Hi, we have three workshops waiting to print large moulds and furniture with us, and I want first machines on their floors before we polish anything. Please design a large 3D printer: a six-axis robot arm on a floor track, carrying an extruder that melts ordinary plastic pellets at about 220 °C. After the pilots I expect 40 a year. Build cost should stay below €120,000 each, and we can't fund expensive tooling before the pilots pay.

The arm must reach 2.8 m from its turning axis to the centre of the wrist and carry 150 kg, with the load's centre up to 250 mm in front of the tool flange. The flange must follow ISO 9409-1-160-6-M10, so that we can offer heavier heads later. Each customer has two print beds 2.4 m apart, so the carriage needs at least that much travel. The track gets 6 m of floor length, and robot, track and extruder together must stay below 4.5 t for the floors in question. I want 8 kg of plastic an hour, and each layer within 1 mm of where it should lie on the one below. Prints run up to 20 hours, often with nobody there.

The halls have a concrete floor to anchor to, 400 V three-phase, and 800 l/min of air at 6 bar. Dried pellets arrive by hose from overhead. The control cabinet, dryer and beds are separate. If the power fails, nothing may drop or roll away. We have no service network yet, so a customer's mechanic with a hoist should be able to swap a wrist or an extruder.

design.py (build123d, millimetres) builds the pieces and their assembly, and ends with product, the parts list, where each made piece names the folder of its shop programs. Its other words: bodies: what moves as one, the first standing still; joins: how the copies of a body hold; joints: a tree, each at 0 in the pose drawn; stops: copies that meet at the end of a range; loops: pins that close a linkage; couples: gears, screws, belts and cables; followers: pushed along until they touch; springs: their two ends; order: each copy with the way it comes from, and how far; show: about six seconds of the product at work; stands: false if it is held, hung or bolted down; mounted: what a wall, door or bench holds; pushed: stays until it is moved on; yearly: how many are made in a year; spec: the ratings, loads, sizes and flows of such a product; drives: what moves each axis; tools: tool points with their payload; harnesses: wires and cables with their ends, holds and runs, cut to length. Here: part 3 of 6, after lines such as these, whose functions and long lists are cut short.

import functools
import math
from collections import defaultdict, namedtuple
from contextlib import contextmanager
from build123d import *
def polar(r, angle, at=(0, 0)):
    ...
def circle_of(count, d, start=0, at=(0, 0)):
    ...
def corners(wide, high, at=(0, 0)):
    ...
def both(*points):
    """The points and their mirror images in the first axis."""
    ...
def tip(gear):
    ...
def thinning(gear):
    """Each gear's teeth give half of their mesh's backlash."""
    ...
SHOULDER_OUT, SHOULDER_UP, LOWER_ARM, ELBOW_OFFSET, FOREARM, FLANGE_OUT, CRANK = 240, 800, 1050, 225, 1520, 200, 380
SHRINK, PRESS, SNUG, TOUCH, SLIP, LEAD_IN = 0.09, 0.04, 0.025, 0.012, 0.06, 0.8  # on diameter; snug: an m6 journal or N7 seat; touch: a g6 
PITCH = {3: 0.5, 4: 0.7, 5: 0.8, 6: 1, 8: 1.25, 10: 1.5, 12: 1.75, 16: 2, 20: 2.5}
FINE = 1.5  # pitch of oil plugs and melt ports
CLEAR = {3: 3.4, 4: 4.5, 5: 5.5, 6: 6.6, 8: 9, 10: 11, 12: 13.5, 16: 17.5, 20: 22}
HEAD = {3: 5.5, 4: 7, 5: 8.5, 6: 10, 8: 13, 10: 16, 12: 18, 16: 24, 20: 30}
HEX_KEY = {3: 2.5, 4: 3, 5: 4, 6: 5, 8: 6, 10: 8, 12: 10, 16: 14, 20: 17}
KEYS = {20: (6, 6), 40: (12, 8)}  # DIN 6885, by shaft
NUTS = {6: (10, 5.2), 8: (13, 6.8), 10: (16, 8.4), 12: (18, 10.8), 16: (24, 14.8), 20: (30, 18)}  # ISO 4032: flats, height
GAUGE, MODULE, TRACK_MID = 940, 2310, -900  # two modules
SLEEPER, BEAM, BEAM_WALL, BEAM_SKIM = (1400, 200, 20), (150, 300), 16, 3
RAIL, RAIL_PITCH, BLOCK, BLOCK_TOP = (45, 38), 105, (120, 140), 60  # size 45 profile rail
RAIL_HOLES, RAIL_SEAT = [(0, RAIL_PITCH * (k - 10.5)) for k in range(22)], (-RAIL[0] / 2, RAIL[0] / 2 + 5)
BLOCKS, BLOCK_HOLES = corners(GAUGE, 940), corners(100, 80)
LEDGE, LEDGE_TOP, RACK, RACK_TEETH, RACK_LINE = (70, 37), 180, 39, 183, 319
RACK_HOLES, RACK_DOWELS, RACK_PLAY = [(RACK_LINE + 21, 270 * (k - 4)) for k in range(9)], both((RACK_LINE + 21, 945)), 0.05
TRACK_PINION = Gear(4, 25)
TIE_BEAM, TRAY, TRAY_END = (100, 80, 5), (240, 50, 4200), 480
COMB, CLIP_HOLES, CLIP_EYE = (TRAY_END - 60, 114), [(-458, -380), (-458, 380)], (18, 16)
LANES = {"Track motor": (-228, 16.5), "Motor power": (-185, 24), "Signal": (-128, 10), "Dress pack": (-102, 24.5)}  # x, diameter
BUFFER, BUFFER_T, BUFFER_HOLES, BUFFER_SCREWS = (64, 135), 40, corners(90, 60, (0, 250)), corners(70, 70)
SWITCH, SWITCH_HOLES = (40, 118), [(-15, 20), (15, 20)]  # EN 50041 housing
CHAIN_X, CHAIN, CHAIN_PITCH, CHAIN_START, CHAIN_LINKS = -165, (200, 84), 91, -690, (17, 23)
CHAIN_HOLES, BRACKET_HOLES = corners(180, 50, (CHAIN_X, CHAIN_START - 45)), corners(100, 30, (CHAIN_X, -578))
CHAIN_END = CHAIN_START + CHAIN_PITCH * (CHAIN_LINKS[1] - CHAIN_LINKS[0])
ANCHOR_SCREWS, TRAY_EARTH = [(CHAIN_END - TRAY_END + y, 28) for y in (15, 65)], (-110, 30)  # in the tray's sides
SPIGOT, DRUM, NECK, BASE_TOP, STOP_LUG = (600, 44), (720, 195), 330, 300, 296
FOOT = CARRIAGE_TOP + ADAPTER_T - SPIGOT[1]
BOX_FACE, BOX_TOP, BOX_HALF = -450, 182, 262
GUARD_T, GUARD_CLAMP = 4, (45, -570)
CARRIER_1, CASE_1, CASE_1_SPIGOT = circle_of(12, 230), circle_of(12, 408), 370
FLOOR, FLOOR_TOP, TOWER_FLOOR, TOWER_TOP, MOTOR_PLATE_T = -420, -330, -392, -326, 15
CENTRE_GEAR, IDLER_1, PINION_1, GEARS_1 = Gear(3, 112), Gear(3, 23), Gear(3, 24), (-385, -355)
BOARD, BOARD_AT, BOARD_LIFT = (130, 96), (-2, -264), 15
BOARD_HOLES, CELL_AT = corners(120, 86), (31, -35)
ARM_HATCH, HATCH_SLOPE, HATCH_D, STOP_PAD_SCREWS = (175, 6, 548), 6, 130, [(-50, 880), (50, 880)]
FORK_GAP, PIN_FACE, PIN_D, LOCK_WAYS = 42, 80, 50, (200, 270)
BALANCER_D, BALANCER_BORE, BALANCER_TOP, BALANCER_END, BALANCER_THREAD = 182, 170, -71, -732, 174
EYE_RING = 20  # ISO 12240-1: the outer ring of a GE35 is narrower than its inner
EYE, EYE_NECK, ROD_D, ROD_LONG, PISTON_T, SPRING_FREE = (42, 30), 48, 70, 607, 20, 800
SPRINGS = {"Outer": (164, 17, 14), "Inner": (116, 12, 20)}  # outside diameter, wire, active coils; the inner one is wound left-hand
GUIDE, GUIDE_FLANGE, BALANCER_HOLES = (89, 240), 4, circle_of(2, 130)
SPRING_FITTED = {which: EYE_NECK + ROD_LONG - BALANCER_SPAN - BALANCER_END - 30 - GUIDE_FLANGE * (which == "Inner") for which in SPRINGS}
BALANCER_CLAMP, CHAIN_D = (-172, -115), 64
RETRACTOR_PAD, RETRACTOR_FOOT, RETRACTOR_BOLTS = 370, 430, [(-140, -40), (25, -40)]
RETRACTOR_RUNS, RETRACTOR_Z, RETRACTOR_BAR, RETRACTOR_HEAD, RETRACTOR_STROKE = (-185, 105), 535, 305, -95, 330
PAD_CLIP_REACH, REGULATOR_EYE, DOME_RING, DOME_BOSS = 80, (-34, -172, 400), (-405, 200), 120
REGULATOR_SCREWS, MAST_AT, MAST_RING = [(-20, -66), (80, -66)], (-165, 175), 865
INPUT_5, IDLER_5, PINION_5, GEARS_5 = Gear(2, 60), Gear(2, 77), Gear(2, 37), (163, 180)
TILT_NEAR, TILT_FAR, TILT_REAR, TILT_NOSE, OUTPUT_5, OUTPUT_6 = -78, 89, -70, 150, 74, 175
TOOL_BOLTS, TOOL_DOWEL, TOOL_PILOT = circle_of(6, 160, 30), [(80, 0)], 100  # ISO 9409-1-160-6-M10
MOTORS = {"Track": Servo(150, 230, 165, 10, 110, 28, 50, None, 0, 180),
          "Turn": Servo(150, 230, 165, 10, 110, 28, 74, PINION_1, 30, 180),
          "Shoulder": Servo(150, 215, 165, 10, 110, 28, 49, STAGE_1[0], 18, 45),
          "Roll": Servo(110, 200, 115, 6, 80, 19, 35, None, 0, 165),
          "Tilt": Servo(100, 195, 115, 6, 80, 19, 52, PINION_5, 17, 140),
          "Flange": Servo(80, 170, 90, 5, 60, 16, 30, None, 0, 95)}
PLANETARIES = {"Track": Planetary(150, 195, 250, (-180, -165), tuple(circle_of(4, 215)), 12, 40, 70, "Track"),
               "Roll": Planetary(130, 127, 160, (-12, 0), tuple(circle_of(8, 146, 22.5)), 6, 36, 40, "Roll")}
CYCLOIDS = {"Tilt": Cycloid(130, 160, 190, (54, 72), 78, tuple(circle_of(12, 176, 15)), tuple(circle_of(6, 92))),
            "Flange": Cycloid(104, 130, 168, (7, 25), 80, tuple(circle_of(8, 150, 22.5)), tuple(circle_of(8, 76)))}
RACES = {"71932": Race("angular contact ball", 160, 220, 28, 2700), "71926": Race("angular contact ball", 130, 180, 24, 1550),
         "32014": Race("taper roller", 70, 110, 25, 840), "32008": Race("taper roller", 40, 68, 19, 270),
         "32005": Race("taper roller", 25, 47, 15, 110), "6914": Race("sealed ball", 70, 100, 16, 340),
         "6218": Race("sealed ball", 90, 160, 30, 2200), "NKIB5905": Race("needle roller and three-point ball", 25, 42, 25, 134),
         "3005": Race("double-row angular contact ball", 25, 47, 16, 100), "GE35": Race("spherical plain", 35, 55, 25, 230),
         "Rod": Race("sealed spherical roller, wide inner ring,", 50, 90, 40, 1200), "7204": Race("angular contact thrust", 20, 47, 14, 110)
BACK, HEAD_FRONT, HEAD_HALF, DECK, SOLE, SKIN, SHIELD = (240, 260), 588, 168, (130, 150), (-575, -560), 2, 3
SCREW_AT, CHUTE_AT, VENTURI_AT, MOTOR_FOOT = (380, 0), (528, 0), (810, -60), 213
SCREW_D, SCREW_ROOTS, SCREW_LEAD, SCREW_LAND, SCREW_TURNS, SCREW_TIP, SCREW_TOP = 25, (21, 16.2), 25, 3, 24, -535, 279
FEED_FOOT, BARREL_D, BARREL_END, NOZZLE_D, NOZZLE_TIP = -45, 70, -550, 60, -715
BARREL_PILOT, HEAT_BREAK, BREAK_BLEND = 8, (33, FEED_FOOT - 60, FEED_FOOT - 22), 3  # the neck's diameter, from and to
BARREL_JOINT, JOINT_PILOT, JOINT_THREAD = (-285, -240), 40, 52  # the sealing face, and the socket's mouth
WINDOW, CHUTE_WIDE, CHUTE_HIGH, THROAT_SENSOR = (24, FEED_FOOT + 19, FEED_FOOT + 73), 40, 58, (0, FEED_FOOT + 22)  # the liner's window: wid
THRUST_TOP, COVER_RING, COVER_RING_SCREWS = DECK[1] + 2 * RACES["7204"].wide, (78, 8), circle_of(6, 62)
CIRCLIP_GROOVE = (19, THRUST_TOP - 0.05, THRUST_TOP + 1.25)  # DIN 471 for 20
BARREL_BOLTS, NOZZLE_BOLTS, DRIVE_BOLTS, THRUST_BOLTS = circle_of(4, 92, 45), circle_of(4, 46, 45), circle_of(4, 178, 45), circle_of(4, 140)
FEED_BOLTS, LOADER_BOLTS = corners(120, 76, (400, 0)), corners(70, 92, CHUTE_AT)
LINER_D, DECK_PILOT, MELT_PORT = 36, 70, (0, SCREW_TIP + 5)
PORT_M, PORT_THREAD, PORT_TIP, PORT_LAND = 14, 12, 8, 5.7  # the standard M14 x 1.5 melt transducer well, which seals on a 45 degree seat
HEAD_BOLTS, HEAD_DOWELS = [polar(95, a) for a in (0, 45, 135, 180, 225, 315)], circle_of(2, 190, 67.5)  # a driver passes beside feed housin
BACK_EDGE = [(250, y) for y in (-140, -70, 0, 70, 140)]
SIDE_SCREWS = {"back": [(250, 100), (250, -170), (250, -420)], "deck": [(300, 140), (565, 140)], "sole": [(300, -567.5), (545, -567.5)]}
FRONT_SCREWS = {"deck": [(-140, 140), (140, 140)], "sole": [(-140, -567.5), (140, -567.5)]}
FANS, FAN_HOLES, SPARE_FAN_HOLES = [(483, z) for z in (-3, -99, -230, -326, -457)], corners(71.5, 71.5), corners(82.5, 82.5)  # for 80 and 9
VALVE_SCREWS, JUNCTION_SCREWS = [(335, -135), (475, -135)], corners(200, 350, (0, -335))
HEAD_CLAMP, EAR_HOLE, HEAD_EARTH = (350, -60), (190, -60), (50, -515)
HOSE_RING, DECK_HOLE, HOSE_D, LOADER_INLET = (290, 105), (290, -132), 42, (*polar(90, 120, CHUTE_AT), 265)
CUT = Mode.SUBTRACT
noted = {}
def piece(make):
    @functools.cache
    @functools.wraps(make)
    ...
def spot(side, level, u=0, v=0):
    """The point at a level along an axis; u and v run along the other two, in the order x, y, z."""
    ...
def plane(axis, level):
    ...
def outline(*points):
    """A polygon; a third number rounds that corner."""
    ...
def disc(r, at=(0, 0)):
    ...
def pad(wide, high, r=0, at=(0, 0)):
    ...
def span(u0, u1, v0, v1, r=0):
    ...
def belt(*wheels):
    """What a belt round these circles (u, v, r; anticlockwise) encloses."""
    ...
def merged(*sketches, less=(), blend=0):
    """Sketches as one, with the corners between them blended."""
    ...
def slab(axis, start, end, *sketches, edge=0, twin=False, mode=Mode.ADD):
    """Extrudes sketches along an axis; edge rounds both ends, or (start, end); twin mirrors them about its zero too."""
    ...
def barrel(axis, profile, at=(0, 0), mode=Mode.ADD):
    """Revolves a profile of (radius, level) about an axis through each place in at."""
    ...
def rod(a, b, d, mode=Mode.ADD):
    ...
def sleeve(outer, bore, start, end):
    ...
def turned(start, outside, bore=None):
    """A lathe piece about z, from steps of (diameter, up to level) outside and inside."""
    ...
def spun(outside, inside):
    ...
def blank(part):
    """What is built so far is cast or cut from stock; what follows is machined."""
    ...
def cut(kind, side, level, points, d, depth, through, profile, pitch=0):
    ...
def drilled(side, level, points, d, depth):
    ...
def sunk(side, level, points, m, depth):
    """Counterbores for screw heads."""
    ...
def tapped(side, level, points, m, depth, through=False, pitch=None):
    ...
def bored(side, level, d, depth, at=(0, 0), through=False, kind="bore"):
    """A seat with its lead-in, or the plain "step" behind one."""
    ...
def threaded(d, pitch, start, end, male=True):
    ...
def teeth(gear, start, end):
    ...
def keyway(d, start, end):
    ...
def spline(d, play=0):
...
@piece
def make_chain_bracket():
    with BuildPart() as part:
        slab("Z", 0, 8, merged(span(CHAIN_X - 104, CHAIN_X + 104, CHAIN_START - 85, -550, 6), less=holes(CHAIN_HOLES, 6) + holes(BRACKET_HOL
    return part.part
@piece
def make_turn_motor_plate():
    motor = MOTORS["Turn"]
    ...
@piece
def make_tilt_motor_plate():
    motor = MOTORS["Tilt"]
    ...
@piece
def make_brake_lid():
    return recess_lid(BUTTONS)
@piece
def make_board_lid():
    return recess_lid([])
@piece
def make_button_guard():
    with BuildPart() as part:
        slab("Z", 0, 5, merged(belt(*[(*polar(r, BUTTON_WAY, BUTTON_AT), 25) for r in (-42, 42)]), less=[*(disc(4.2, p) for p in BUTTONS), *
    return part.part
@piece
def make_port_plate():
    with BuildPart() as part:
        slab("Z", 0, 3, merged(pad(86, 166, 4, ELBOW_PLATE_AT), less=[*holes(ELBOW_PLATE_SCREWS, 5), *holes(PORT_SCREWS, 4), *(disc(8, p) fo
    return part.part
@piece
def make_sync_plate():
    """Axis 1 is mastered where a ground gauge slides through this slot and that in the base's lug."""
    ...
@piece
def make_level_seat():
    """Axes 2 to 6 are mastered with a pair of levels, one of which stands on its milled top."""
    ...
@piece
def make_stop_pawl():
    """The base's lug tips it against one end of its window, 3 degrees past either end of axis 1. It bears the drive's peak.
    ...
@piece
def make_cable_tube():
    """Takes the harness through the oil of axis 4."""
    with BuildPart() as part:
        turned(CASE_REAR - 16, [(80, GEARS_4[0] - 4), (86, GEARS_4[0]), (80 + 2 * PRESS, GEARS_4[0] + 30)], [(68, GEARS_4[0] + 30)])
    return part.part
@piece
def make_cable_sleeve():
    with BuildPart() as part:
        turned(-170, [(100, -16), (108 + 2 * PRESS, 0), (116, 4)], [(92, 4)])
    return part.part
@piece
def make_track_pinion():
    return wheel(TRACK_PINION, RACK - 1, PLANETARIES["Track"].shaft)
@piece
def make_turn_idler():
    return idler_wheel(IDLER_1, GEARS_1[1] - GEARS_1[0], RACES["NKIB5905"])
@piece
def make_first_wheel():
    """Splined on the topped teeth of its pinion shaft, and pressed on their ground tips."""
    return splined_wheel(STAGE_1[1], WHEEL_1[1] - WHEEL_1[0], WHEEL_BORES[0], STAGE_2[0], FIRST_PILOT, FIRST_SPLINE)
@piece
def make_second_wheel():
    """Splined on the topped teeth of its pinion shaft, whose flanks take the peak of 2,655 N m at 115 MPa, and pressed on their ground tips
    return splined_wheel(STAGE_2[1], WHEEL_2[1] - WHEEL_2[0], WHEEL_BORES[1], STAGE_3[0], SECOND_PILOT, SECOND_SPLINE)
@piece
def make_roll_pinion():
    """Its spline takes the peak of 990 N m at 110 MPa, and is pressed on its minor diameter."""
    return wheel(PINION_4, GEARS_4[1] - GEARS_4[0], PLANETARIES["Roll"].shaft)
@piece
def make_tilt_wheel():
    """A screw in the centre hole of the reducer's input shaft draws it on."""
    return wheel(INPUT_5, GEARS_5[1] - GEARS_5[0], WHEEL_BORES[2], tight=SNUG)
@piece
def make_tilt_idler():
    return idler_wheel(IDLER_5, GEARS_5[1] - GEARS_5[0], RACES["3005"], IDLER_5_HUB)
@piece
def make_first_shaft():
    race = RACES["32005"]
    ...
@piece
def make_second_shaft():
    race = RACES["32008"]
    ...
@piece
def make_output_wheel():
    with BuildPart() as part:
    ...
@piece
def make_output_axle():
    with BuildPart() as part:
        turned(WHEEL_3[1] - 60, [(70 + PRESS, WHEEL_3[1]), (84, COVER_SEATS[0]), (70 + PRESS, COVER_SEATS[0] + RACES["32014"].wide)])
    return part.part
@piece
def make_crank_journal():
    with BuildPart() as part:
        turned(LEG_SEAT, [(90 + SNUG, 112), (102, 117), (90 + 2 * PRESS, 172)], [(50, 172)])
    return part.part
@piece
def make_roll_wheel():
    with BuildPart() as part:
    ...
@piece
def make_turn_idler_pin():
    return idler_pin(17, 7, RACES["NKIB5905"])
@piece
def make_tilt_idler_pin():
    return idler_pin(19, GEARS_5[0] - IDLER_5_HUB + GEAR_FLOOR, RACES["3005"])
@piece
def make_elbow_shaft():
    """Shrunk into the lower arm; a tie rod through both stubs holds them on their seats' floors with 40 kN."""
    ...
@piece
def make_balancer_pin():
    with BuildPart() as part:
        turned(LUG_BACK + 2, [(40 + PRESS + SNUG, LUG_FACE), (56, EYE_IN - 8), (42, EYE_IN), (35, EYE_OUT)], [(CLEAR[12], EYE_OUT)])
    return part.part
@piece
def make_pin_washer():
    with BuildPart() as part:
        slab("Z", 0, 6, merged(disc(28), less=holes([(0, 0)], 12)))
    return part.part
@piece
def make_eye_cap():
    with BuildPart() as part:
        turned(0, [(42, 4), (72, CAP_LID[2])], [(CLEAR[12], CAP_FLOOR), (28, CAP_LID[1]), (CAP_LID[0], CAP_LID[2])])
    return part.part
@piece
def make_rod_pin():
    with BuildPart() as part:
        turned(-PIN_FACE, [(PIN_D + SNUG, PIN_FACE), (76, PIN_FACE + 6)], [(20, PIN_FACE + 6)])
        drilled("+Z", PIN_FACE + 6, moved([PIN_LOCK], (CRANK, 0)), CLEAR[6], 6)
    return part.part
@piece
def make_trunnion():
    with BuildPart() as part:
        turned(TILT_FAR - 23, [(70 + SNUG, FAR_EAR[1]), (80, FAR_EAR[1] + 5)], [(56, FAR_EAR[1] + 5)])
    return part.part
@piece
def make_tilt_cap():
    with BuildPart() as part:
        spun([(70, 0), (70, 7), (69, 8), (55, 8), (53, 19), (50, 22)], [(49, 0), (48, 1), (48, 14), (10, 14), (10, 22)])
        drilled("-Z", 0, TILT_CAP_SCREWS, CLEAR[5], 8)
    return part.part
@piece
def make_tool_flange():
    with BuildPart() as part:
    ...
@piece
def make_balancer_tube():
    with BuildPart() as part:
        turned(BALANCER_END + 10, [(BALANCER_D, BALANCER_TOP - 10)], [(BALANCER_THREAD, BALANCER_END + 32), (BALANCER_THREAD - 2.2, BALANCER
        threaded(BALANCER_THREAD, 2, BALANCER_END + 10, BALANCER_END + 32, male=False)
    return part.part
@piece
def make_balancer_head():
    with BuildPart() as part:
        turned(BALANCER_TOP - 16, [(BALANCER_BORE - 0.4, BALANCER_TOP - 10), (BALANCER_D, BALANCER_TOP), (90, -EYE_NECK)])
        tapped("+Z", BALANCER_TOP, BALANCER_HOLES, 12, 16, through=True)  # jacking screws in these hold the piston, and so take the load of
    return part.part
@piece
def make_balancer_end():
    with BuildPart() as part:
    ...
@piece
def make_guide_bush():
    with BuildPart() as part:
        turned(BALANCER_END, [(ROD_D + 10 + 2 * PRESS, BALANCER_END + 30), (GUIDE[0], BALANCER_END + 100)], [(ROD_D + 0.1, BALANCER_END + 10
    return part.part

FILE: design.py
@piece
def make_spring_guide():
    """Keeps the inner spring straight, and off the outer one"""
    with BuildPart() as part:
        turned(-GUIDE[1], [(GUIDE[0], -GUIDE_FLANGE), (SPRINGS["Inner"][0], 0)], [(ROD_D + 0.4, 0)])
    return part.part


@piece
def make_piston_rod():
    with BuildPart() as part:
        slab("Z", EYE_NECK, EYE_NECK + ROD_LONG, disc(ROD_D / 2))
        tapped("+Z", EYE_NECK + ROD_LONG, [(0, 0)], 20, 35)
    return part.part


@piece
def make_piston():
    with BuildPart() as part:
        turned(0, [(BALANCER_BORE - 0.5, PISTON_T)], [(20.5, PISTON_T)])
    return part.part

@piece
def make_balancer_eye():
    race = RACES["GE35"]
    with BuildPart() as part:
        slab("Z", -EYE[1] / 2, EYE[1] / 2, merged(disc(EYE[0]), span(-24, 24, 0, EYE_NECK)))
        blank(part)
        bored("+Z", EYE[1] / 2, race.outer - SNUG, (EYE[1] + EYE_RING) / 2)
        bored("+Z", -EYE_RING / 2, race.outer - 5, (EYE[1] - EYE_RING) / 2, through=True, kind="step")
    return part.part


@piece
def make_clamp_lug():
    with BuildPart() as part:
        slab("Z", 0, 20, outline((-BALANCER_D / 2, -170), (-BALANCER_D / 2, -90), (-150, -40, 15), (-205, -40, 15), (-205, -150, 15)))
        blank(part)
        tapped("+Z", 20, [BALANCER_CLAMP], 16, 20, through=True)
    return part.part


@piece
def make_spring(which):
    outer, wire, _ = SPRINGS[which]
    with BuildPart() as part:
        sleeve(outer, outer - 2 * wire, 0, SPRING_FITTED[which])
    return part.part


# ======== The extruder

@piece
def make_tool_adapter():
    with BuildPart() as part:
        turned(FLANGE_OUT - 6, [(TOOL_PILOT - SLIP, FLANGE_OUT), (220, BACK[0])], [(60, BACK[0])])
        sunk("+Z", BACK[0], TOOL_BOLTS, 10, 12)
        drilled("+Z", BACK[0] - 12, TOOL_BOLTS, CLEAR[10], BACK[0] - 12 - FLANGE_OUT)
        tapped("+Z", BACK[0], HEAD_BOLTS, 10, 27)
        dowel_seats("+Z", BACK[0], 10, 14, HEAD_DOWELS)
        bored("-Z", FLANGE_OUT, 10, 14, TOOL_DOWEL)
    return part.part


def side_threads(plate):
    for s, side in ((-1, "-Y"), (1, "+Y")):
        tapped(side, s * HEAD_HALF, SIDE_SCREWS[plate], 5, 12)
    if plate in FRONT_SCREWS:
        tapped("+X", HEAD_FRONT, FRONT_SCREWS[plate], 5, 12)


@piece
def make_back_plate():
    with BuildPart() as part:
        slab("X", *BACK, merged(span(-HEAD_HALF, HEAD_HALF, SOLE[1], DECK[0]), belt((0, HEAD_CLAMP[1], 35), (*HEAD_CLAMP, 35)), less=[pad(150, 290, 20, (0, -335))]))
        blank(part)
        drilled("+X", BACK[1], [HEAD_CLAMP], CLEAR[16], 20)
        tapped("+X", BACK[1], [EAR_HOLE, HEAD_EARTH], 6, 20, through=True)
        drilled("+X", BACK[1], HEAD_BOLTS, CLEAR[10], 20)
        bored("+X", BACK[1], 10, 20, HEAD_DOWELS, through=True)
        tapped("+X", BACK[1], JUNCTION_SCREWS, 6, 20, through=True)
        tapped("+Z", DECK[0], BACK_EDGE, 8, 22)
        tapped("-Z", SOLE[1], BACK_EDGE[::2], 8, 17)
        side_threads("back")
    return part.part


@piece
def make_deck():
    with BuildPart() as part:
        slab("Z", *DECK, merged(span(BACK[0], HEAD_FRONT, -HEAD_HALF, HEAD_HALF), less=[disc(20, CHUTE_AT), disc(14, DECK_HOLE)]))
        blank(part)
        bored("+Z", DECK[1], DECK_PILOT, DECK[1] - DECK[0], SCREW_AT, through=True)  # centres the feed liner from below and the thrust housing from above
        sunk("+Z", DECK[1], BACK_EDGE + FEED_BOLTS, 8, 9)
        drilled("+Z", DECK[1] - 9, BACK_EDGE + FEED_BOLTS, CLEAR[8], 11)
        tapped("+Z", DECK[1], moved(THRUST_BOLTS, SCREW_AT), 10, 20, through=True)
        tapped("+Z", DECK[1], LOADER_BOLTS + VALVE_SCREWS, 6, 20, through=True)
        tapped("+X", HEAD_FRONT, [(VENTURI_AT[1], 140)], 10, 23)
        side_threads("deck")
    return part.part


@piece
def make_sole():
    with BuildPart() as part:
        slab("Z", *SOLE, merged(span(BACK[0], HEAD_FRONT, -HEAD_HALF, HEAD_HALF), less=[disc(45, SCREW_AT)]))
        blank(part)
        drilled("+Z", SOLE[1], BACK_EDGE[::2], CLEAR[8], SOLE[1] - SOLE[0])
        side_threads("sole")
    return part.part


def grille(at):
    """Four rings of slots, between six spokes that leave the hub on a tangent."""
    spokes = [Pos(*at) * Rot(0, 0, a) * span(0, 45, 6.5, 8.5) for a in range(15, 360, 60)]
    return [merged(disc(r, at), less=[disc(r - 5.5, at), *spokes]) for r in (16.5, 24, 31.5, 39)]


SKIN_SCREWS = [p for points in SIDE_SCREWS.values() for p in points]
NOSE_SCREWS = [p for points in FRONT_SCREWS.values() for p in points]


@piece
def make_fan_sheet():
    with BuildPart() as part:
        slab("Z", 0, SKIN, outline((200, -655, 3), (515, -655, 3), (HEAD_FRONT + SKIN, SOLE[0], 3), (HEAD_FRONT + SKIN, DECK[1], 3), (200, DECK[1], 3)))
        slab("Z", 0, SKIN, *holes(SKIN_SCREWS, 5), *[one for fan in FANS for one in grille(fan) + holes(moved(FAN_HOLES + SPARE_FAN_HOLES, fan), 4)],
             *[belt((x, -178, 9), (x, -160, 9)) for x in (222, 396, 565)], disc(8, (483, -164)), disc(8, (483, -391)), mode=CUT)
    return part.part


@piece
def make_shield_sheet():
    with BuildPart() as part:
        slab("Z", 0, SHIELD, outline((218, -655, 3), (515, -655, 3), (HEAD_FRONT + SKIN, SOLE[0], 3), (HEAD_FRONT + SKIN, 200, 10), (690, 300, 10), (690, 460, 5), (218, 460, 5)))
        slab("Z", 0, SHIELD, *holes(SKIN_SCREWS, 5), span(200, BACK[1] + 2, HEAD_CLAMP[1] - 37, HEAD_CLAMP[1] + 37, 2), *holes([HOSE_RING], 20), mode=CUT)
        slab("Z", 0, SHIELD, outline((245, 160, 8), (440, 160, 30), (560, 290, 30), (560, 385, 30), (440, 385, 30), (390, 300), (245, 185, 8)), mode=CUT)  # for the hoses
        slab("Z", 0, SHIELD, *[belt((420, z, 5), (540, z, 5)) for z in range(-500, 1, 25)], mode=CUT)  # the fans' air leaves here
    return part.part


@piece
def make_front_sheet():
    with BuildPart() as part:
        slab("Z", 0, SKIN, merged(span(1 - HEAD_HALF, HEAD_HALF - 1, SOLE[0], DECK[1], 3), less=[*holes(NOSE_SCREWS, 5), *holes([(VENTURI_AT[1], 140)], 10)]))
    return part.part


@piece
def make_thrust_housing():
    with BuildPart() as part:
        floor = THRUST_TOP - 0.1  # the cover bears on the rings
        turned(DECK[1] - 8, [(DECK_PILOT - SNUG, DECK[1]), (200, MOTOR_FOOT)], [(40, DECK[1]), (RACES["7204"].outer - PRESS, floor), (80, MOTOR_FOOT)])
        tapped("+Z", floor, COVER_RING_SCREWS, 6, 20)
        sunk("+Z", MOTOR_FOOT, THRUST_BOLTS, 10, 11)
        drilled("+Z", MOTOR_FOOT - 11, THRUST_BOLTS, CLEAR[10], MOTOR_FOOT - 11 - DECK[1])
        tapped("+Z", MOTOR_FOOT, DRIVE_BOLTS, 8, 20)
    return part.part


@piece
def make_thrust_cover():
    """Clamps the outer rings of the screw's two bearings, which stand face to face, and takes the melt's push"""
    d, thick = COVER_RING
    with BuildPart() as part:
        turned(THRUST_TOP, [(d, THRUST_TOP + thick)], [(39, THRUST_TOP + thick)])
        drilled("+Z", THRUST_TOP + thick, COVER_RING_SCREWS, CLEAR[6], thick)
    return part.part


@piece
def make_feed_liner():
    """The hardened throat, with its window on the chute"""
    wide, low, high = WINDOW
    with BuildPart() as part:
        turned(FEED_FOOT + BARREL_PILOT + 0.5, [(LINER_D + PRESS, DECK[0]), (DECK_PILOT - SNUG, DECK[0] + 8)], [(SCREW_D + 0.3, DECK[0] + 8)])
        slot("+X", LINER_D / 2 + 0.5, [(0, low + wide / 2), (0, high - wide / 2)], wide, 12.5)
    return part.part


def melt_port(side):
    wall, core, land = (BARREL_D - SCREW_D) / 2, (PORT_M - FINE) / 2, PORT_TIP / 2
    seat = wall - PORT_LAND - (core - land)
    cut("port", side, BARREL_D / 2, [MELT_PORT], PORT_M, seat, False,
        [(0, 0), (PORT_M / 2, 0), (PORT_M / 2, -PORT_THREAD), (core, -PORT_THREAD), (core, -seat), (land, PORT_LAND - wall), (land, -wall - 2), (0, -wall - 2)], FINE)
    noted["threads"].append({"male": False, "d": PORT_M, "pitch": FINE, "from": spot(side, BARREL_D / 2, *MELT_PORT), "to": spot(side, BARREL_D / 2 - PORT_THREAD, *MELT_PORT)})


@piece
def make_feed_barrel():
    """A thin neck keeps its heat from the flange and the feed throat. Its spigot seals on its end in the barrel, and the melt's drag tightens their thread"""
    (neck, low, high), (seal_face, mouth) = HEAT_BREAK, BARREL_JOINT
    with BuildPart() as part:
        turned(seal_face, [(JOINT_PILOT - TOUCH, seal_face + 17), (JOINT_THREAD, mouth + 0.5), (BARREL_D, FEED_FOOT), (LINER_D - TOUCH, FEED_FOOT + BARREL_PILOT)], [(SCREW_D, FEED_FOOT + BARREL_PILOT)])
        noted["relief", BARREL_D] = (*HEAT_BREAK, BREAK_BLEND)
        barrel("Z", [(neck / 2, low, BREAK_BLEND), (BARREL_D, low), (BARREL_D, high), (neck / 2, high, BREAK_BLEND)], mode=CUT)
        threaded(BARREL_D, 2, FEED_FOOT, high)
        threaded(JOINT_THREAD, 2, seal_face + 17, mouth - 4)
    return part.part


@piece
def make_barrel():
    seal_face, mouth = BARREL_JOINT
    with BuildPart() as part:
        turned(BARREL_END, [(BARREL_D, mouth)], [(SCREW_D, seal_face), (JOINT_PILOT, seal_face + 10), (JOINT_THREAD - 2.2, seal_face + 16), (JOINT_THREAD, mouth - 6), (JOINT_THREAD + 2, mouth)])
        threaded(JOINT_THREAD, 2, mouth - 6, seal_face + 16, male=False)
        tapped("-Z", BARREL_END, NOZZLE_BOLTS, 6, 15)
        for side in ("+X", "+Y"):
            melt_port(side)
    return part.part


@piece
def make_barrel_flange():
    with BuildPart() as part:
        turned(FEED_FOOT - 20, [(110, FEED_FOOT)], [(BARREL_D + 3, FEED_FOOT - 14), (BARREL_D, FEED_FOOT)])
        threaded(BARREL_D, 2, FEED_FOOT, FEED_FOOT - 14, male=False)
        drilled("+Z", FEED_FOOT, BARREL_BOLTS, CLEAR[8], 20)
    return part.part


@piece
def make_nozzle():
    with BuildPart() as part:
        spun([(4, NOZZLE_TIP), (16, NOZZLE_TIP + 25), (16, BARREL_END - 12), (NOZZLE_D / 2 - 1, BARREL_END - 12), (NOZZLE_D / 2, BARREL_END - 11), (NOZZLE_D / 2, BARREL_END)],
             [(2, NOZZLE_TIP), (2, NOZZLE_TIP + 25), (8, NOZZLE_TIP + 25 + 6 * math.tan(math.radians(20))), (8, BARREL_END)])
        drilled("+Z", BARREL_END, NOZZLE_BOLTS, CLEAR[6], 12)
    return part.part


FLIGHT_START = SCREW_TIP + 12
FLIGHT_END, METERING_TURNS, ROOT_STEP = FLIGHT_START + SCREW_LEAD * SCREW_TURNS, 6, 0.4


def screw_root(turn):
    """The root's diameter, by turns from the tip: metering, compression and feed zone pack the melt 1.9 to 1."""
    return max(SCREW_ROOTS[0] - ROOT_STEP * max(turn + 1 - METERING_TURNS, 0), SCREW_ROOTS[1])  # in steps


def screw_channel(root):
    with BuildPart(mode=Mode.PRIVATE) as turn:
        with BuildLine() as path:
            Helix(SCREW_LEAD, SCREW_LEAD, SCREW_D / 2)
        sweep(Plane.XZ * span(root / 2, SCREW_D / 2 + 1, 0, SCREW_LEAD - SCREW_LAND), path.line, is_frenet=True)
    return turn.part


@piece
def make_extruder_screw():
    with BuildPart() as part:
        slab("Z", FLIGHT_START - 3 * SCREW_LEAD, FLIGHT_END + 2 * SCREW_LEAD, disc(SCREW_D / 2 - 0.1).rotate(Axis.Z, 90))
        for turn in range(-2, SCREW_TURNS):
            add(Pos(0, 0, FLIGHT_START + 1 + SCREW_LAND + SCREW_LEAD * turn) * screw_channel(screw_root(turn)), mode=CUT)
        slab("Z", FLIGHT_START, FLIGHT_END, disc(SCREW_D), mode=Mode.INTERSECT)
        slab("Z", SCREW_TIP, FLIGHT_START, disc(SCREW_ROOTS[0] / 2 - 0.5))
        slab("Z", FLIGHT_END, FLIGHT_END + 28, disc(SCREW_ROOTS[1] / 2 - 0.1))
        turned(FLIGHT_END + 28, [(SCREW_D - 0.2, DECK[1]), (20 + TOUCH, THRUST_TOP), (20 - SNUG, SCREW_TOP)])
        slab("Z", *CIRCLIP_GROOVE[1:], merged(disc(SCREW_D), less=[disc(CIRCLIP_GROOVE[0] / 2)]), mode=CUT)
        keyseat(20, SCREW_TOP - 60, SCREW_TOP - 4)
    return part.part


@piece
def make_venturi_spacer():
    with BuildPart() as part:
        sleeve(20, 12, HEAD_FRONT + SKIN, VENTURI_AT[0] - 45)
    return part.part


@piece
def make_retractor_spacer():
    with BuildPart() as part:
        turned(RETRACTOR_PAD, [(50, RETRACTOR_FOOT)], [(CLEAR[12], RETRACTOR_FOOT)])
    return part.part


# ======== Boards

def bare_board(*pegs):
    with BuildPart() as part:
        slab("Z", 0, 1.6, merged(pad(*BOARD), less=[disc(1.6, p) for p in (*BOARD_HOLES, *pegs)]))
    return part.part


@piece
def make_measurement_board():
    return bare_board(*circle_of(2, 17, 0, CELL_AT))


@piece
def make_brake_board():
    return bare_board()


# ======== Bought parts

def hexagon(flats):
    return outline(*circle_of(6, flats / math.cos(math.radians(30))))


@piece
def make_screw(m, length):
    with BuildPart() as part:
        barrel("Z", [(0, -length), (m / 2 - 0.1 * m, -length), (m / 2, 0.1 * m - length), (m / 2, 0), (HEAD[m] / 2, 0), (HEAD[m] / 2, 0.9 * m), (HEAD[m] / 2 - 0.1 * m, m), (0, m)])
        slab("Z", 0.45 * m, m, hexagon(HEX_KEY[m]), mode=CUT)
    return part.part


@piece
def make_jack_bolt():
    with BuildPart() as part:
        slab("Z", -140, 0, disc(10))
        slab("Z", 0, 12.5, hexagon(30))
    return part.part


@piece
def make_nut(m):
    flats, high = NUTS[m]
    with BuildPart() as part:
        slab("Z", 0, high, merged(hexagon(flats), less=[disc(m / 2)]))
    return part.part


@piece
def make_round(d, bore, start, end):
    """Dowels, threaded rods, stand-offs and seals."""
    with BuildPart() as part:
        sleeve(d, bore, start, end)
    return part.part


@piece
def make_diamond_dowel(d, length):
    """An m6 shank, and an f7 head that keeps two lands toward y and is relieved between them"""
    with BuildPart() as part:
        sleeve(d + TOUCH, 0, 0, length / 2)
        sleeve(d - 0.02, 0, length / 2, length)
        slab("Z", length / 2, length, merged(disc(d), less=[outline((0.4 * d, 0), (0, 0.6 * d), (-0.4 * d, 0), (0, -0.6 * d))]), mode=CUT)
    return part.part


@piece
def make_pull_dowel(d, length):
    with BuildPart() as part:
        turned(0, [(d + TOUCH, length)])
        tapped("+Z", length, [(0, 0)], 16, 24)
    return part.part


@piece
def make_circlip():
    with BuildPart() as part:
        slab("Z", 0, 1.2, merged(disc(11.5, (-0.6, 0)), span(8, 13.5, -5, 5, 1.5), less=[disc(CIRCLIP_GROOVE[0] / 2), span(0, 15, -1, 1), *(disc(1, p) for p in both((11.3, 3)))]))
    return part.part


@piece
def make_key(d, length):
    with BuildPart() as part:
        slab("X", d / 2 - 0.6 * KEYS[d][1], d / 2 + 0.4 * KEYS[d][1], key_shape(d, 0, length))
    return part.part


@piece
def make_race(size, inner):
    """A bearing's inner ring with its rolling elements, or its outer ring. A taper bearing's cup comes off toward +z."""
    race = RACES[size]
    mid, lip, third = (race.bore + race.outer) / 4, (race.outer - race.bore) / 10, race.wide / 3
    track = [(mid, 0), (mid, third), (mid + lip, third), (mid + lip, 2 * third), (mid, 2 * third), (mid, race.wide)]
    ends = (0, -0.05, -0.05, 0.05, 0.05, 0)
    if race.kind == "taper roller":
        track, ends = [(mid + lip, 0), (mid + lip, 2 * third), (mid, 2 * third), (mid, race.wide)], (0, 0.05, 0.05, 0)
    with BuildPart() as part:
        if inner:
            barrel("Z", [(race.bore / 2, 0), *track, (race.bore / 2, race.wide)])
            if size == "Rod":
                sleeve(race.bore + 12, race.bore, race.wide / 2 - FORK_GAP + 1, race.wide / 2 + FORK_GAP - 1)
        else:
            barrel("Z", [(race.outer / 2, 0), *[(r + 0.05, z + dz) for (r, z), dz in zip(track, ends)], (race.outer / 2, race.wide)])
            if size == "GE35":
                slab("Z", (race.wide - EYE_RING) / 2, (race.wide + EYE_RING) / 2, disc(race.outer), mode=Mode.INTERSECT)
    return part.part


@piece
def make_lock_nut():
    with BuildPart() as part:
        turned(0, [(79, 2), (85, 12), (78, 16)], [(65, 16)])
        slab("Z", 0, 12, *[pad(7, 7, 0, p) for p in circle_of(4, 86)], mode=CUT)
        threaded(65, 2, 0, 16, male=False)
    return part.part


@piece
def make_bearing_shield():
    with BuildPart() as part:
        barrel("Z", [(32.6, 0), (43, 0), (44, 0.2), (53, 0.2), (53, 0.7), (44, 0.7), (43, 0.5), (32.6, 0.5)])
    return part.part


@piece
def make_plug(d, head, length, pitch):
    with BuildPart() as part:
        turned(-length, [(d if pitch else d + 0.2, 0), (head, 5)])
        slab("Z", -2, 5, hexagon(d / 2), mode=CUT)
        if pitch:
            threaded(d, pitch, 0, -length)
    return part.part


@piece
def make_hatch_cover():
    with BuildPart() as part:
        turned(-14, [(HATCH_D + 1, 0), (HATCH_D + 22, 5)])
        slab("Z", -14, 0, disc(HATCH_D / 2 - 5), mode=CUT)
    return part.part


@piece
def make_flush_plug():
    with BuildPart() as part:
        turned(-10, [(20, 0)])
        slab("Z", -5, 0, hexagon(10), mode=CUT)
        threaded(20, FINE, 0, -10)
    return part.part


@piece
def make_melt_fitting(length):
    """The rupture plug or the pressure transducer. Only its cone bears; its tip lies just behind the barrel's bore."""
    wall = (BARREL_D - SCREW_D) / 2
    nose, cone = PORT_TIP / 2 - 0.1, PORT_LAND - wall - PORT_TIP / 2
    with BuildPart() as part:
        spun([(nose, 0.2 - wall), (nose, cone + nose), (5.5, cone + 5.5), (5.5, -9.5), (PORT_M / 2, -9.5), (PORT_M / 2, 8), (6, 8), (6, length)], [])
        slab("Z", 6, 16, hexagon(19))
        threaded(PORT_M, FINE, 6, -9.5)
    return part.part


@piece
def make_throat_sensor():
    with BuildPart() as part:
        turned(-24, [(8, 3), (6, 18)])
        slab("Z", 0, 6, hexagon(13))
        threaded(8, PITCH[8], 0, -24)
    return part.part


@piece
def make_buffer(d, high, m):
    with BuildPart() as part:
        barrel("Z", [(0, -14), (m / 2, -14), (m / 2, 0), (d / 2, 0), (d / 2 - 2, high, 3), (0, high)])
        threaded(m, PITCH[m], 0, -14)
    return part.part


@piece
def make_shock_absorber():
    """z from its flange's back toward the button; drawn with its rod out"""
    d, out = BUFFER
    with BuildPart() as part:
        turned(-175, [(d, 16), (22, out - 14), (d - 8, out)])
        slab("Z", 0, 16, pad(90, 90, 6))
        tapped("-Z", 0, BUFFER_SCREWS, 10, 16, through=True)
    return part.part


@piece
def make_limit_switch():
    """Its back lies on x = 0, and it looks up at the carriage."""
    wide, high = SWITCH
    with BuildPart() as part:
        slab("Z", 0, high, span(0, wide, -wide / 2, wide / 2, 2), edge=(0, 2))
        slab("Z", -10, 0, disc(6, (wide / 2, 0)))
        drilled("+X", wide, SWITCH_HOLES, CLEAR[5], wide)
    return part.part


@piece
def make_chain_anchor():
    thick, last = (TRAY[0] - CHAIN[0]) / 2 - 3.3, CHAIN_END - TRAY_END
    with BuildPart() as part:
        slab("X", -thick / 2, thick / 2, span(last - 80, last + 85, 9, CHAIN[1], 12))
        tapped("+X", thick / 2, ANCHOR_SCREWS, 6, thick, through=True)
    return part.part


def rail_section(play=0):
    half, high = RAIL[0] / 2 + play, RAIL[1] + play
    return outline(*[(v, u) for u, v in both((-play, half), (12, half), (17, half - 6), (22, half - 6), (27, half), (high - 3, half), (high, half - 3))])


@piece
def make_rail():
    places = [p for y in (-MODULE / 2, MODULE / 2) for p in moved(RAIL_HOLES, (0, y))]
    with BuildPart() as part:
        slab("Y", -MODULE, MODULE, rail_section())
        barrel("Z", [(0, 0), (7, 0), (7, 21), (10, 21), (10, RAIL[1]), (0, RAIL[1])], places, CUT)
    return part.part


@piece
def make_ball_block():
    with BuildPart() as part:
        slab("Y", -52, 52, outline(*[(v, u) for u, v in both((10, 43), (38, 43), (40, BLOCK[0] / 2), (BLOCK_TOP, BLOCK[0] / 2))]))
        slab("Y", -BLOCK[1] / 2, BLOCK[1] / 2, span(-42, 42, 11, BLOCK_TOP - 3, 3))
        slab("Y", -BLOCK[1] / 2, BLOCK[1] / 2, rail_section(0.05), mode=CUT)
        tapped("+Z", BLOCK_TOP, BLOCK_HOLES, 12, 22, through=True)
    return part.part

@piece
def make_rack():
    m = TRACK_PINION.module
    pitch, slope = math.pi * m, math.tan(math.radians(20))
    half = lambda depth: pitch / 4 + (RACK_PLAY - thinning(TRACK_PINION)) / 2 - depth * slope
    gaps = [(RACK_LINE + depth, pitch * (k - RACK_TEETH + 0.5) + way * half(depth)) for k in range(2 * RACK_TEETH) for depth, way in ((-m, -1), (1.25 * m, -1), (1.25 * m, 1), (-m, 1))]
    back, end = RACK_LINE - m + RACK, pitch * RACK_TEETH
    with BuildPart() as part:
        slab("Z", 0, RACK, outline((back, -end), (RACK_LINE - m, -end), *gaps, (RACK_LINE - m, end), (back, end)))
        barrel("Z", [(0, 0), (5.5, 0), (5.5, 28), (9, 28), (9, RACK), (0, RACK)], [p for y in (-MODULE / 2, MODULE / 2) for p in moved(RACK_HOLES, (0, y))], CUT)
        slab("Z", 0, RACK, *[disc(5, p) for y in (-MODULE / 2, MODULE / 2) for p in moved(RACK_DOWELS, (0, y))], mode=CUT)
    return part.part


CHAIN_UPPER = FOOT + BOX_TOP + GUARD_T - CHAIN[1] / 2
CHAIN_LOWER = SLEEPER[2] + TIE_BEAM[1] + 3.3 + CHAIN[1] / 2
CHAIN_BEND = CHAIN_START - CHAIN_PITCH * CHAIN_LINKS[0]


def relief_at(lane):
    x, d = LANES[lane]
    return x, CHAIN_START - 72 - 3 * CHAIN_PITCH * (lane == "Dress pack"), CHAIN_UPPER + 10 - CHAIN[1] / 2 + d / 2


@piece
def make_energy_chain():
    (wide, high), mid, r = CHAIN, (CHAIN_UPPER + CHAIN_LOWER) / 2, (CHAIN_UPPER - CHAIN_LOWER) / 2
    band = lambda half: merged(merged(disc(r + half, (CHAIN_BEND, mid)), less=[disc(r - half, (CHAIN_BEND, mid)), span(CHAIN_BEND, 0, 0, 900)]),
                               span(CHAIN_BEND, CHAIN_START, CHAIN_UPPER - half, CHAIN_UPPER + half),
                               span(CHAIN_BEND, CHAIN_BEND + CHAIN_PITCH * CHAIN_LINKS[1], CHAIN_LOWER - half, CHAIN_LOWER + half))
    links = [Pos(CHAIN_BEND + CHAIN_PITCH * (k + 0.5), z) for z, count in zip((CHAIN_UPPER, CHAIN_LOWER), CHAIN_LINKS) for k in range(count)]
    links += [Pos(CHAIN_BEND, mid) * Rot(0, 0, 180 * (k + 0.5) / 7) * Pos(0, r) for k in range(7)]
    bars, seam = merged(pad(30, 8, 0, (0, high / 2 - 6)), pad(30, 8, 0, (0, 6 - high / 2))), pad(3, high + 20, 0, (CHAIN_PITCH / 2 - 4, 0))
    with BuildPart(mode=Mode.PRIVATE) as sides:
        slab("X", wide / 2 - 18, wide / 2, band(high / 2), twin=True)
        slab("X", wide / 2 - 3, wide / 2, *[link * seam for link in links], twin=True, mode=CUT)
    with BuildPart() as part:
        for lane, (_, d) in LANES.items():  # strain relief clamps
            x, y, z = relief_at(lane)
            slab("Y", y - 7, y + 7, merged(disc(d / 2 + 5, (x, z)), less=[disc(d / 2, (x, z))]))
            slab("Z", z - d / 2 - 7, z - d / 2 - 2, pad(8, 26, 0, (x, y + 8)))
        add(Pos(CHAIN_X, 0, 0) * sides.part)
        slab("X", CHAIN_X + 10 - wide / 2, CHAIN_X + wide / 2 - 10, *[link * bars for link in links])
        tapped("+Z", CHAIN_UPPER + high / 2, CHAIN_HOLES, 6, 16)
    return part.part


def motor_sockets(motor):
    """Power and signal: each one's mouth on the +x side, and its diameter."""
    small = motor.size <= 100
    return [((motor.size / 2 + (2 if small else 14), y * (11 if small else 18), -motor.socket), 12 if small else d) for y, d in ((-1, 26), (1, 20))]


@piece
def make_stator(which):
    motor = MOTORS[which]
    bolts, rear = circle_of(4, motor.circle, 45), -motor.length
    flat, waist = motor.size / 2, motor.circle / math.sqrt(2) - HEAD[motor.screw] - 2 - motor.size / 2
    section = lambda less: outline(*both((flat - less, waist - less, 5), (waist - less, flat - less, 5), (less - waist, flat - less, 5), (less - flat, waist - less, 5)))
    with BuildPart() as part:
        slab("Z", -12, 0, merged(pad(motor.size, motor.size, 8), less=holes(bolts, motor.screw)))
        slab("Z", 0, 3, disc((motor.spigot - SLIP) / 2))
        slab("Z", rear + 12, -12, section(1))
        slab("Z", rear + 2, rear + 12, section(2))
        for seam in (-30, round(0.6 * rear)):  # between end shield, stator and brake housing
            slab("Z", seam, seam + 1.5, merged(pad(motor.size, motor.size), less=[section(2)]), mode=CUT)
        slab("Z", rear, rear + 10, section(1), edge=(2, 0))  # the resolver's lid
        slab("Z", rear - 3, rear, *[disc(motor.size / 30, p) for p in circle_of(4, 0.86 * motor.size, 20)])
        for (x, y, z), d in motor_sockets(motor):
            rod((flat - 8, y, z), (x, y, z), d)
        slab("Z", rear + 8, -22, disc(0.3 * motor.size), mode=CUT)
        slab("Z", -22, 3, disc(motor.shaft / 2 + 0.04), mode=CUT)
    return part.part


@piece
def make_rotor(which):
    motor = MOTORS[which]
    front = [(motor.shaft, motor.reach - motor.face), (2 * tip(motor.pinion), motor.reach)] if motor.pinion else [(motor.shaft, motor.reach)]
    with BuildPart() as part:
        turned(10 - motor.length, [(motor.shaft, -0.6 * motor.length), (0.6 * motor.size - 2, -28), (motor.shaft + 10, -22.05), *front])
        if motor.pinion:
            teeth(motor.pinion, motor.reach - motor.face, motor.reach)
    return part.part


@piece
def make_brake(which):
    motor = MOTORS[which]
    with BuildPart() as part:
        sleeve(0.6 * motor.size, motor.shaft + 1, -0.8 * motor.length, -0.62 * motor.length)
    return part.part


@piece
def make_resolver(which):
    motor = MOTORS[which]
    with BuildPart() as part:
        turned(8 - motor.length, [(0.6 * motor.size, 13 - motor.length), (0.4 * motor.size, -0.83 * motor.length)], [(motor.shaft + 1, -0.83 * motor.length)])
    return part.part


@piece
def make_planetary_case(which):
    unit = PLANETARIES[which]
    motor = MOTORS[unit.motor]
    with BuildPart() as part:
        turned(-unit.length, [(unit.d - SLIP, 0)], [(motor.spigot, 4 - unit.length), (unit.d - 55, -40), (unit.shaft + 10.1, 0)])
        sleeve(unit.flange_d, unit.d - 20, *unit.flange)
        if motor.circle > unit.d:
            slab("Z", -unit.length, unit.flange[0], merged(pad(motor.size, motor.size, 8), less=[disc(unit.d / 2 - 5)]))
        drilled("+Z", unit.flange[1], unit.holes, CLEAR[unit.screw], unit.flange[1] - unit.flange[0])
        tapped("-Z", -unit.length, circle_of(4, motor.circle, 45), motor.screw, 21)
    return part.part


@piece
def make_planetary_sun(which):
    unit = PLANETARIES[which]
    motor = MOTORS[unit.motor]
    with BuildPart() as part:
        turned(6 - unit.length, [(unit.d - 55.1, 20 - unit.length), (motor.shaft + 14, -70.1)])
        slab("Z", -unit.length, motor.reach + 1 - unit.length, disc((motor.shaft - PRESS) / 2), mode=CUT)
    return part.part


@piece
def make_planetary_carrier(which):
    unit = PLANETARIES[which]
    with BuildPart() as part:
        turned(-70, [(unit.d - 57, -40.05), (unit.shaft + 10, unit.reach - 38 + 6 * (which == "Roll")), (unit.shaft, unit.reach)])
        if unit.shaft in KEYS:
            slab("X", 0, unit.shaft / 2 + 0.4 * KEYS[unit.shaft][1], key_shape(unit.shaft, unit.reach - 30, unit.reach - 2))
        else:
            slab("Z", 0, unit.reach - LEAD_IN, spline(unit.shaft))
    return part.part


@piece
def make_cycloid_case(which):
    """z runs from the output's face toward the input."""
    unit, motor = CYCLOIDS[which], MOTORS[which]
    with BuildPart() as part:
        turned(5, [(unit.case - SLIP, unit.flange[0]), (unit.flange_d, unit.flange[1]), (unit.case - SLIP, unit.high)], [(unit.carrier + 0.1, unit.high)])
        barrel("Z", corners(12, 24.1, (unit.carrier / 2, 34)), mode=CUT)
        drilled("+Z", unit.flange[1], unit.case_holes, CLEAR[8], unit.flange[1] - unit.flange[0])
        if not motor.pinion:
            sleeve(unit.case - 4, motor.spigot, unit.high - 20, unit.high)
            tapped("+Z", unit.high, circle_of(4, motor.circle, 45), motor.screw, 15)
    return part.part


@piece
def make_cycloid_carrier(which):
    unit = CYCLOIDS[which]
    geared = bool(MOTORS[which].pinion)
    top = unit.high if geared else unit.high - 22
    with BuildPart() as part:
        turned(0, [(unit.carrier - SLIP, 4.5), (unit.carrier, 22), (unit.carrier + 11, 46), (unit.carrier, top)], [(50, 5), (30.1, 19.95), (44.1, 36.05), (30.1, top)])
        if geared:
            sunk("+Z", top, unit.carrier_holes, 12, 14)
            drilled("+Z", top - 14, unit.carrier_holes, CLEAR[12], top - 14)
        else:
            tapped("-Z", 0, unit.carrier_holes, 8, 18)
    return part.part


@piece
def make_cycloid_input(which):
    unit, motor = CYCLOIDS[which], MOTORS[which]
    with BuildPart() as part:
        if motor.pinion:
            start, end = (level - OUTPUT_5 for level in GEARS_5)
            turned(8, [(30, 20), (44, 36), (30, start), (20, end)])
            slab("X", 0, 10 + 0.4 * KEYS[20][1], key_shape(20, start + 1, end - 1))
            tapped("+Z", end, [(0, 0)], 6, 16)  # centre hole, DIN 332-D M6
        else:
            turned(8, [(30, 20), (44, 36), (30, unit.high - 6)])
            slab("Z", unit.high - motor.reach - 1, unit.high, disc((motor.shaft - PRESS) / 2), mode=CUT)
    return part.part


TURN_FLANGE = SHOULDER_UP + FLOOR


@piece
def make_turn_reducer_case():
    with BuildPart() as part:
        turned(BASE_TOP + 3, [(CASE_1_SPIGOT, TURN_FLANGE - 40), (440, TURN_FLANGE), (CASE_1_SPIGOT - SLIP, TURN_FLANGE + 20), (340, TURN_FLANGE + 34)], [(300.1, TURN_FLANGE + 34)])
        barrel("Z", corners(32, 40.1, (150, 350)), mode=CUT)
        drilled("+Z", TURN_FLANGE, CASE_1, CLEAR[12], 40)
    return part.part


@piece
def make_turn_reducer_carrier():
    with BuildPart() as part:
        turned(BASE_TOP - 5, [(300 - SLIP, BASE_TOP + 1), (300, 330), (330, 370), (300, TURN_FLANGE + 25)], [(130.1, 364.95), (150.1, 385.05), (130.1, TURN_FLANGE + 25)])
        tapped("-Z", BASE_TOP - 5, CARRIER_1, 16, 30)
    return part.part


@piece
def make_turn_reducer_centre_gear():
    low, high = (SHOULDER_UP + z for z in GEARS_1)
    with BuildPart() as part:
        turned(345, [(130, 365), (150, 385), (130, TURN_FLANGE + 25.1), (160, low), (2 * tip(CENTRE_GEAR), high)], [(112, high - 12), (120, high)])
        teeth(CENTRE_GEAR, low, high)
    return part.part


CLAMP_FOOT, RING_FOOT = 62, 70


@piece
def make_chain_clamp(bore):
    """The chain runs along z; the foot lies toward -x."""
    foot, m = (RING_FOOT, 20) if bore >= 2 * HOSE_D else (CLAMP_FOOT, 16)
    with BuildPart() as part:
        barrel("Z", [(bore / 2, -18, 2), (bore / 2 + 19, -18, 6), (bore / 2 + 19, 18, 6), (bore / 2, 18, 2)])
        slab("Z", -17, 17, span(-foot, -bore / 2 - 3, -30, 30, 4), span(bore / 2 + 3, bore / 2 + 26, -32, 32, 4))
        slab("X", bore / 2 + 18, bore / 2 + 26, *[disc(6, (y, 0)) for y in (-19, 0, 19)], mode=CUT)
        tapped("-X", -foot, [(0, 0)], m, foot - bore / 2 - 1, through=True)
    return part.part


@piece
def make_band_clip(bore):
    """A steel band along z, with a nut toward -x."""
    with BuildPart() as part:
        sleeve(bore + 3, bore, -8, 8)
        rod((-bore / 2 - 0.5, 0, 0), (-bore / 2 - 18, 0, 0), 15)
        tapped("-X", -bore / 2 - 18, [(0, 0)], 10, 14, through=True)
    return part.part


@piece
def make_cable_clip(d, reach=CLIP_EYE[0], m=6):
    eye = (reach, CLIP_EYE[1])
    with BuildPart() as part:
        slab("Y", -m - 1.5, m + 1.5, merged(disc(d / 2 + 1.5, eye), span(-m - 2, reach, 0, 2), span(reach - 2, reach, 0, eye[1]), less=[disc(d / 2, eye)]))
        drilled("+Z", 2, [(0, 0)], CLEAR[m], 2)
    return part.part


@piece
def make_button():
    with BuildPart() as part:
        slab("Z", 0, 7, pad(12, 12, 1))
        slab("Z", 7, BOARD_LIFT + 5, disc(4), edge=(0, 1))
    return part.part


@piece
def make_socket(d):
    with BuildPart() as part:
        turned(-20, [(d + 0.1, 0), (d + 12, 4), (d, 22)])
    return part.part


RAIL_MID, RAIL_TOP = sum(RETRACTOR_RUNS) / 2, RETRACTOR_Z - CLAMP_FOOT - 3
AIR_CYLINDER = (RAIL_MID + 58, RETRACTOR_FOOT + 18)


def tongue(play):
    return merged(pad(8 + play, 16, 0, (RAIL_MID + 22, RAIL_TOP)), pad(16 + play, 6 + play, 0, (RAIL_MID + 22, RAIL_TOP - 8)))


@piece
def make_retractor_rail():
    """The profile with its air cylinder and cross bar."""
    mouth = RETRACTOR_HEAD - 145 + RETRACTOR_STROKE
    with BuildPart() as part:
        slab("X", -305, 450, merged(span(RAIL_MID - 40, RAIL_MID + 40, RETRACTOR_FOOT, RAIL_TOP, 3), less=[tongue(0.1), *(pad(12, 8, 0, (RAIL_MID + s * 40, RETRACTOR_FOOT + 20)) for s in (-1, 1))]))
        slab("X", -305, RETRACTOR_HEAD - 195, pad(70, 26, 3, (RAIL_MID, RAIL_TOP)))
        slab("Z", RAIL_TOP - 11, RAIL_TOP + 3, span(RETRACTOR_BAR - 20, RETRACTOR_BAR + 20, RETRACTOR_RUNS[0] - 35, RETRACTOR_RUNS[1] + 35, 5))
        slab("X", mouth, 450, pad(40, 40, 6, AIR_CYLINDER))
        slab("X", mouth, 444, disc(7.05, AIR_CYLINDER), mode=CUT)
        sunk("+Z", RAIL_TOP, RETRACTOR_BOLTS, 12, 13)
        drilled("+Z", RAIL_TOP - 13, RETRACTOR_BOLTS, CLEAR[12], RAIL_TOP - 13 - RETRACTOR_FOOT)
        tapped("+Z", RAIL_TOP, REGULATOR_SCREWS, 6, 14)
        drilled("+Z", RAIL_TOP + 3, [(RETRACTOR_BAR, y) for y in RETRACTOR_RUNS], CLEAR[16], 14)
    return part.part


@piece
def make_retractor_head():
    """The slide that turns the chain back, with the cylinder's rod."""
    at, r = (RETRACTOR_HEAD, RAIL_MID), (RETRACTOR_RUNS[1] - RETRACTOR_RUNS[0]) / 2
    with BuildPart() as part:
        slab("Z", RETRACTOR_Z - 48, RETRACTOR_Z + 48, disc(r + 48, at), edge=4)
        barrel("Z", [(*p, 20) for p in corners(84, 84, (r, RETRACTOR_Z))], at, CUT)
        slab("Z", RETRACTOR_Z - 10, RETRACTOR_Z + 48, disc(r - 48, at), mode=CUT)
        barrel("X", [(0, RETRACTOR_HEAD - 45), (34, RETRACTOR_HEAD - 45), (46, RETRACTOR_HEAD), (0, RETRACTOR_HEAD)], [(y, RETRACTOR_Z) for y in RETRACTOR_RUNS], CUT)
        split(bisect_by=plane("X", RETRACTOR_HEAD), keep=Keep.BOTTOM)
        for x in (RETRACTOR_HEAD - 195, RETRACTOR_HEAD - 55):
            slab("X", x, x + 50, merged(span(RAIL_MID - 5, RAIL_MID + 70, RAIL_TOP + 0.05, RETRACTOR_Z - 47), tongue(0)))
        slab("X", RETRACTOR_HEAD - 165, RETRACTOR_HEAD - 145, pad(24, 50, 4, AIR_CYLINDER))
        slab("X", RETRACTOR_HEAD - 145, 110, disc(7, AIR_CYLINDER))
        slab("Z", RAIL_TOP, RETRACTOR_Z, disc(13, RETRACTOR_BOLTS[0]), mode=CUT)
    return part.part


@piece
def make_regulator_plate():
    top = RAIL_TOP
    with BuildPart() as part:
        slab("X", -42, 97, outline((-52, top), (-52, top + 4), (-160, top + 4), (-236, 425), (-236, 288), (-232, 288), (-232, 423), (-159, top)))
        slab("Y", -232, -190, pad(46, 46, 4, (23, 388)))
        slab("X", REGULATOR_EYE[0] - 6, REGULATOR_EYE[0] + 6, merged(disc(14, REGULATOR_EYE[1:]), span(-234, -180, 398, 402), less=[disc(11, REGULATOR_EYE[1:])]))  # cable clip
        slab("Y", -239, -236, disc(5, (-15, 362)), disc(5, (62, 362)))
        drilled("+Z", top + 4, REGULATOR_SCREWS, CLEAR[6], 4)
    return part.part


@piece
def make_regulator_knob():
    with BuildPart() as part:
        slab("Y", -266, -236, outline(*[(*p, 3) for p in circle_of(8, 42, 0, (23, 388))]), edge=(2, 0))
    return part.part


@piece
def make_pressure_valve():
    with BuildPart() as part:
        slab("X", -48, 92, span(-280, -236, 284, 340, 6), edge=2)
        rod((-80, -260, 312), (128, -260, 312), 34)
    return part.part


GLANDS, GLAND_Y = [(-40, -22, 170), (68, 20, 385)], -130  # of motor and fan: x of the box's side, length, z


@piece
def make_gearmotor():
    """z from its flange."""
    with BuildPart() as part:
        slab("Z", 0, 12, merged(pad(170, 170, 25), less=holes(DRIVE_BOLTS, 8)))
        barrel("Z", [(0, -3), (40 - SLIP / 2, -3), (40 - SLIP / 2, 2), (72, 2), (76, 80, 8), (92, 90, 4), (92, 135), (84, 138), (84, 300), (102, 300), (102, 438, 12), (70, 462, 10), (0, 462)])
        slab("Z", 140, 300, *[Rot(0, 0, a) * span(80, 100, -2, 2) for a in range(5, 360, 10)])
        for wide, high, at in ((100, 96, (10, 185)), (96, 84, (20, 385))):  # terminal boxes of motor and fan, with their lids
            slab("Y", -160, -80, pad(wide, high, 10, at), edge=(6, 0))
            slab("Y", -146, -144, merged(pad(wide + 2, high + 2, 0, at), less=[pad(wide - 3, high - 3, 9, at)]), mode=CUT)
            slab("Y", -162, -155, *[disc(4, p) for p in corners(wide - 22, high - 22, at)])
        for x, out, z in GLANDS:
            slab("X", x, x + out / 4, Pos(GLAND_Y, z) * hexagon(22))
            slab("X", x, x + out, disc(9, (GLAND_Y, z)), edge=(0, 3))
        for a in (45, 135, 225, 315):  # the cowl's screws
            rod((*polar(100, a), 308), (*polar(105, a), 308), 8)
        slab("X", -80, -60, merged(disc(11, (0, 48)), less=[Pos(0, 48) * hexagon(8)]))  # oil plug
        slab("X", -103, -80, pad(50, 80, 3, (-10, 215)))
        for r in (20, 38, 56):
            barrel("Z", corners(9, 8, (r, 462)), mode=CUT)
        slab("Z", -3, 70, disc(20.05), mode=CUT)
        slab("Z", 19.95, 50.05, disc(56), mode=CUT)
    return part.part


@piece
def make_gearmotor_shaft():
    with BuildPart() as part:
        turned(0, [(40, 20), (110, 50), (40, 68)], [(20, 68)])
        keyway(20, 0, 68)
    return part.part


@piece
def make_heater(bore, length):
    with BuildPart() as part:
        sleeve(bore + 16, bore, -length / 2, length / 2)
        slab("X", -bore / 2 - 22, -bore / 2 - 4, pad(26, 30, 3))
        slab("Y", -12, 12, span(bore / 2 + 2, bore / 2 + 22, -12, 12))
        slab("Y", -1, 1, span(0, 2 * bore, -length, length), mode=CUT)
        drilled("-Y", -12, [(bore / 2 + 14, 0)], CLEAR[5], 11)
        tapped("+Y", 12, [(bore / 2 + 14, 0)], 5, 11, through=True)
    return part.part


@piece
def make_fan():
    with BuildPart() as part:
        slab("Z", 0, 25, merged(pad(80, 80, 4), less=[disc(38)]))
        slab("Z", 1, 23, disc(15))
        slab("Z", 20, 23, *[Rot(0, 0, a) * pad(80, 4) for a in (45, 135)])
        add([Rot(0, 0, 360 * k / 7) * Pos(24, 0, 10) * Rot(40, 0, 0) * Solid.make_box(23, 18, 1.2, Plane((-11.5, -9, -0.6))) for k in range(7)])
        tapped("-Z", 0, FAN_HOLES, 4, 25, through=True)
    return part.part


JUNCTION_PORTS, FUSE_HOLDERS = [(y, z) for z in (-190, -245, -300, -390, -445) for y in (-55, 55)], [(0, z) for z in (-190, -230, -270, -430, -470)]


@piece
def make_junction_box():
    with BuildPart() as part:
        slab("X", BACK[0] - 4, BACK[0], merged(pad(220, 370, 6, (0, -335)), less=holes(JUNCTION_SCREWS, 6)))
        slab("X", 185, BACK[0] - 4, span(-88, 88, -335, -160, 8), span(-88, 88, -510, -345, 8), edge=(4, 0))
        slab("X", 175, 185, *[disc(9, p) for p in JUNCTION_PORTS])
        slab("X", 177, 185, *[disc(7, p) for p in FUSE_HOLDERS], edge=(1, 0))
        slab("X", 177, 179, *[pad(10, 1.5, 0, p) for p in FUSE_HOLDERS], mode=CUT)
    return part.part


@piece
def make_valve_island():
    with BuildPart() as part:
        slab("Z", DECK[1], DECK[1] + 8, merged(span(325, 485, -165, -105, 4), less=holes(VALVE_SCREWS, 6)))
        slab("Y", -108, -105, span(329, 481, DECK[1] + 2, DECK[1] + 118, 5))  # its bracket
        slab("Z", DECK[1] + 8, DECK[1] + 50, span(345, 465, -163, -107, 3))
        slab("Z", DECK[1] + 50, DECK[1] + 95, *[pad(13, 52, 1, (352.5 + 15 * k, -135)) for k in range(8)])
        slab("Y", -163, -157, *[disc(3.5, (352.5 + 15 * k, DECK[1] + z)) for k in range(8) for z in (20, 38)], mode=CUT)
    return part.part


DOSER_AT = (670, 0)
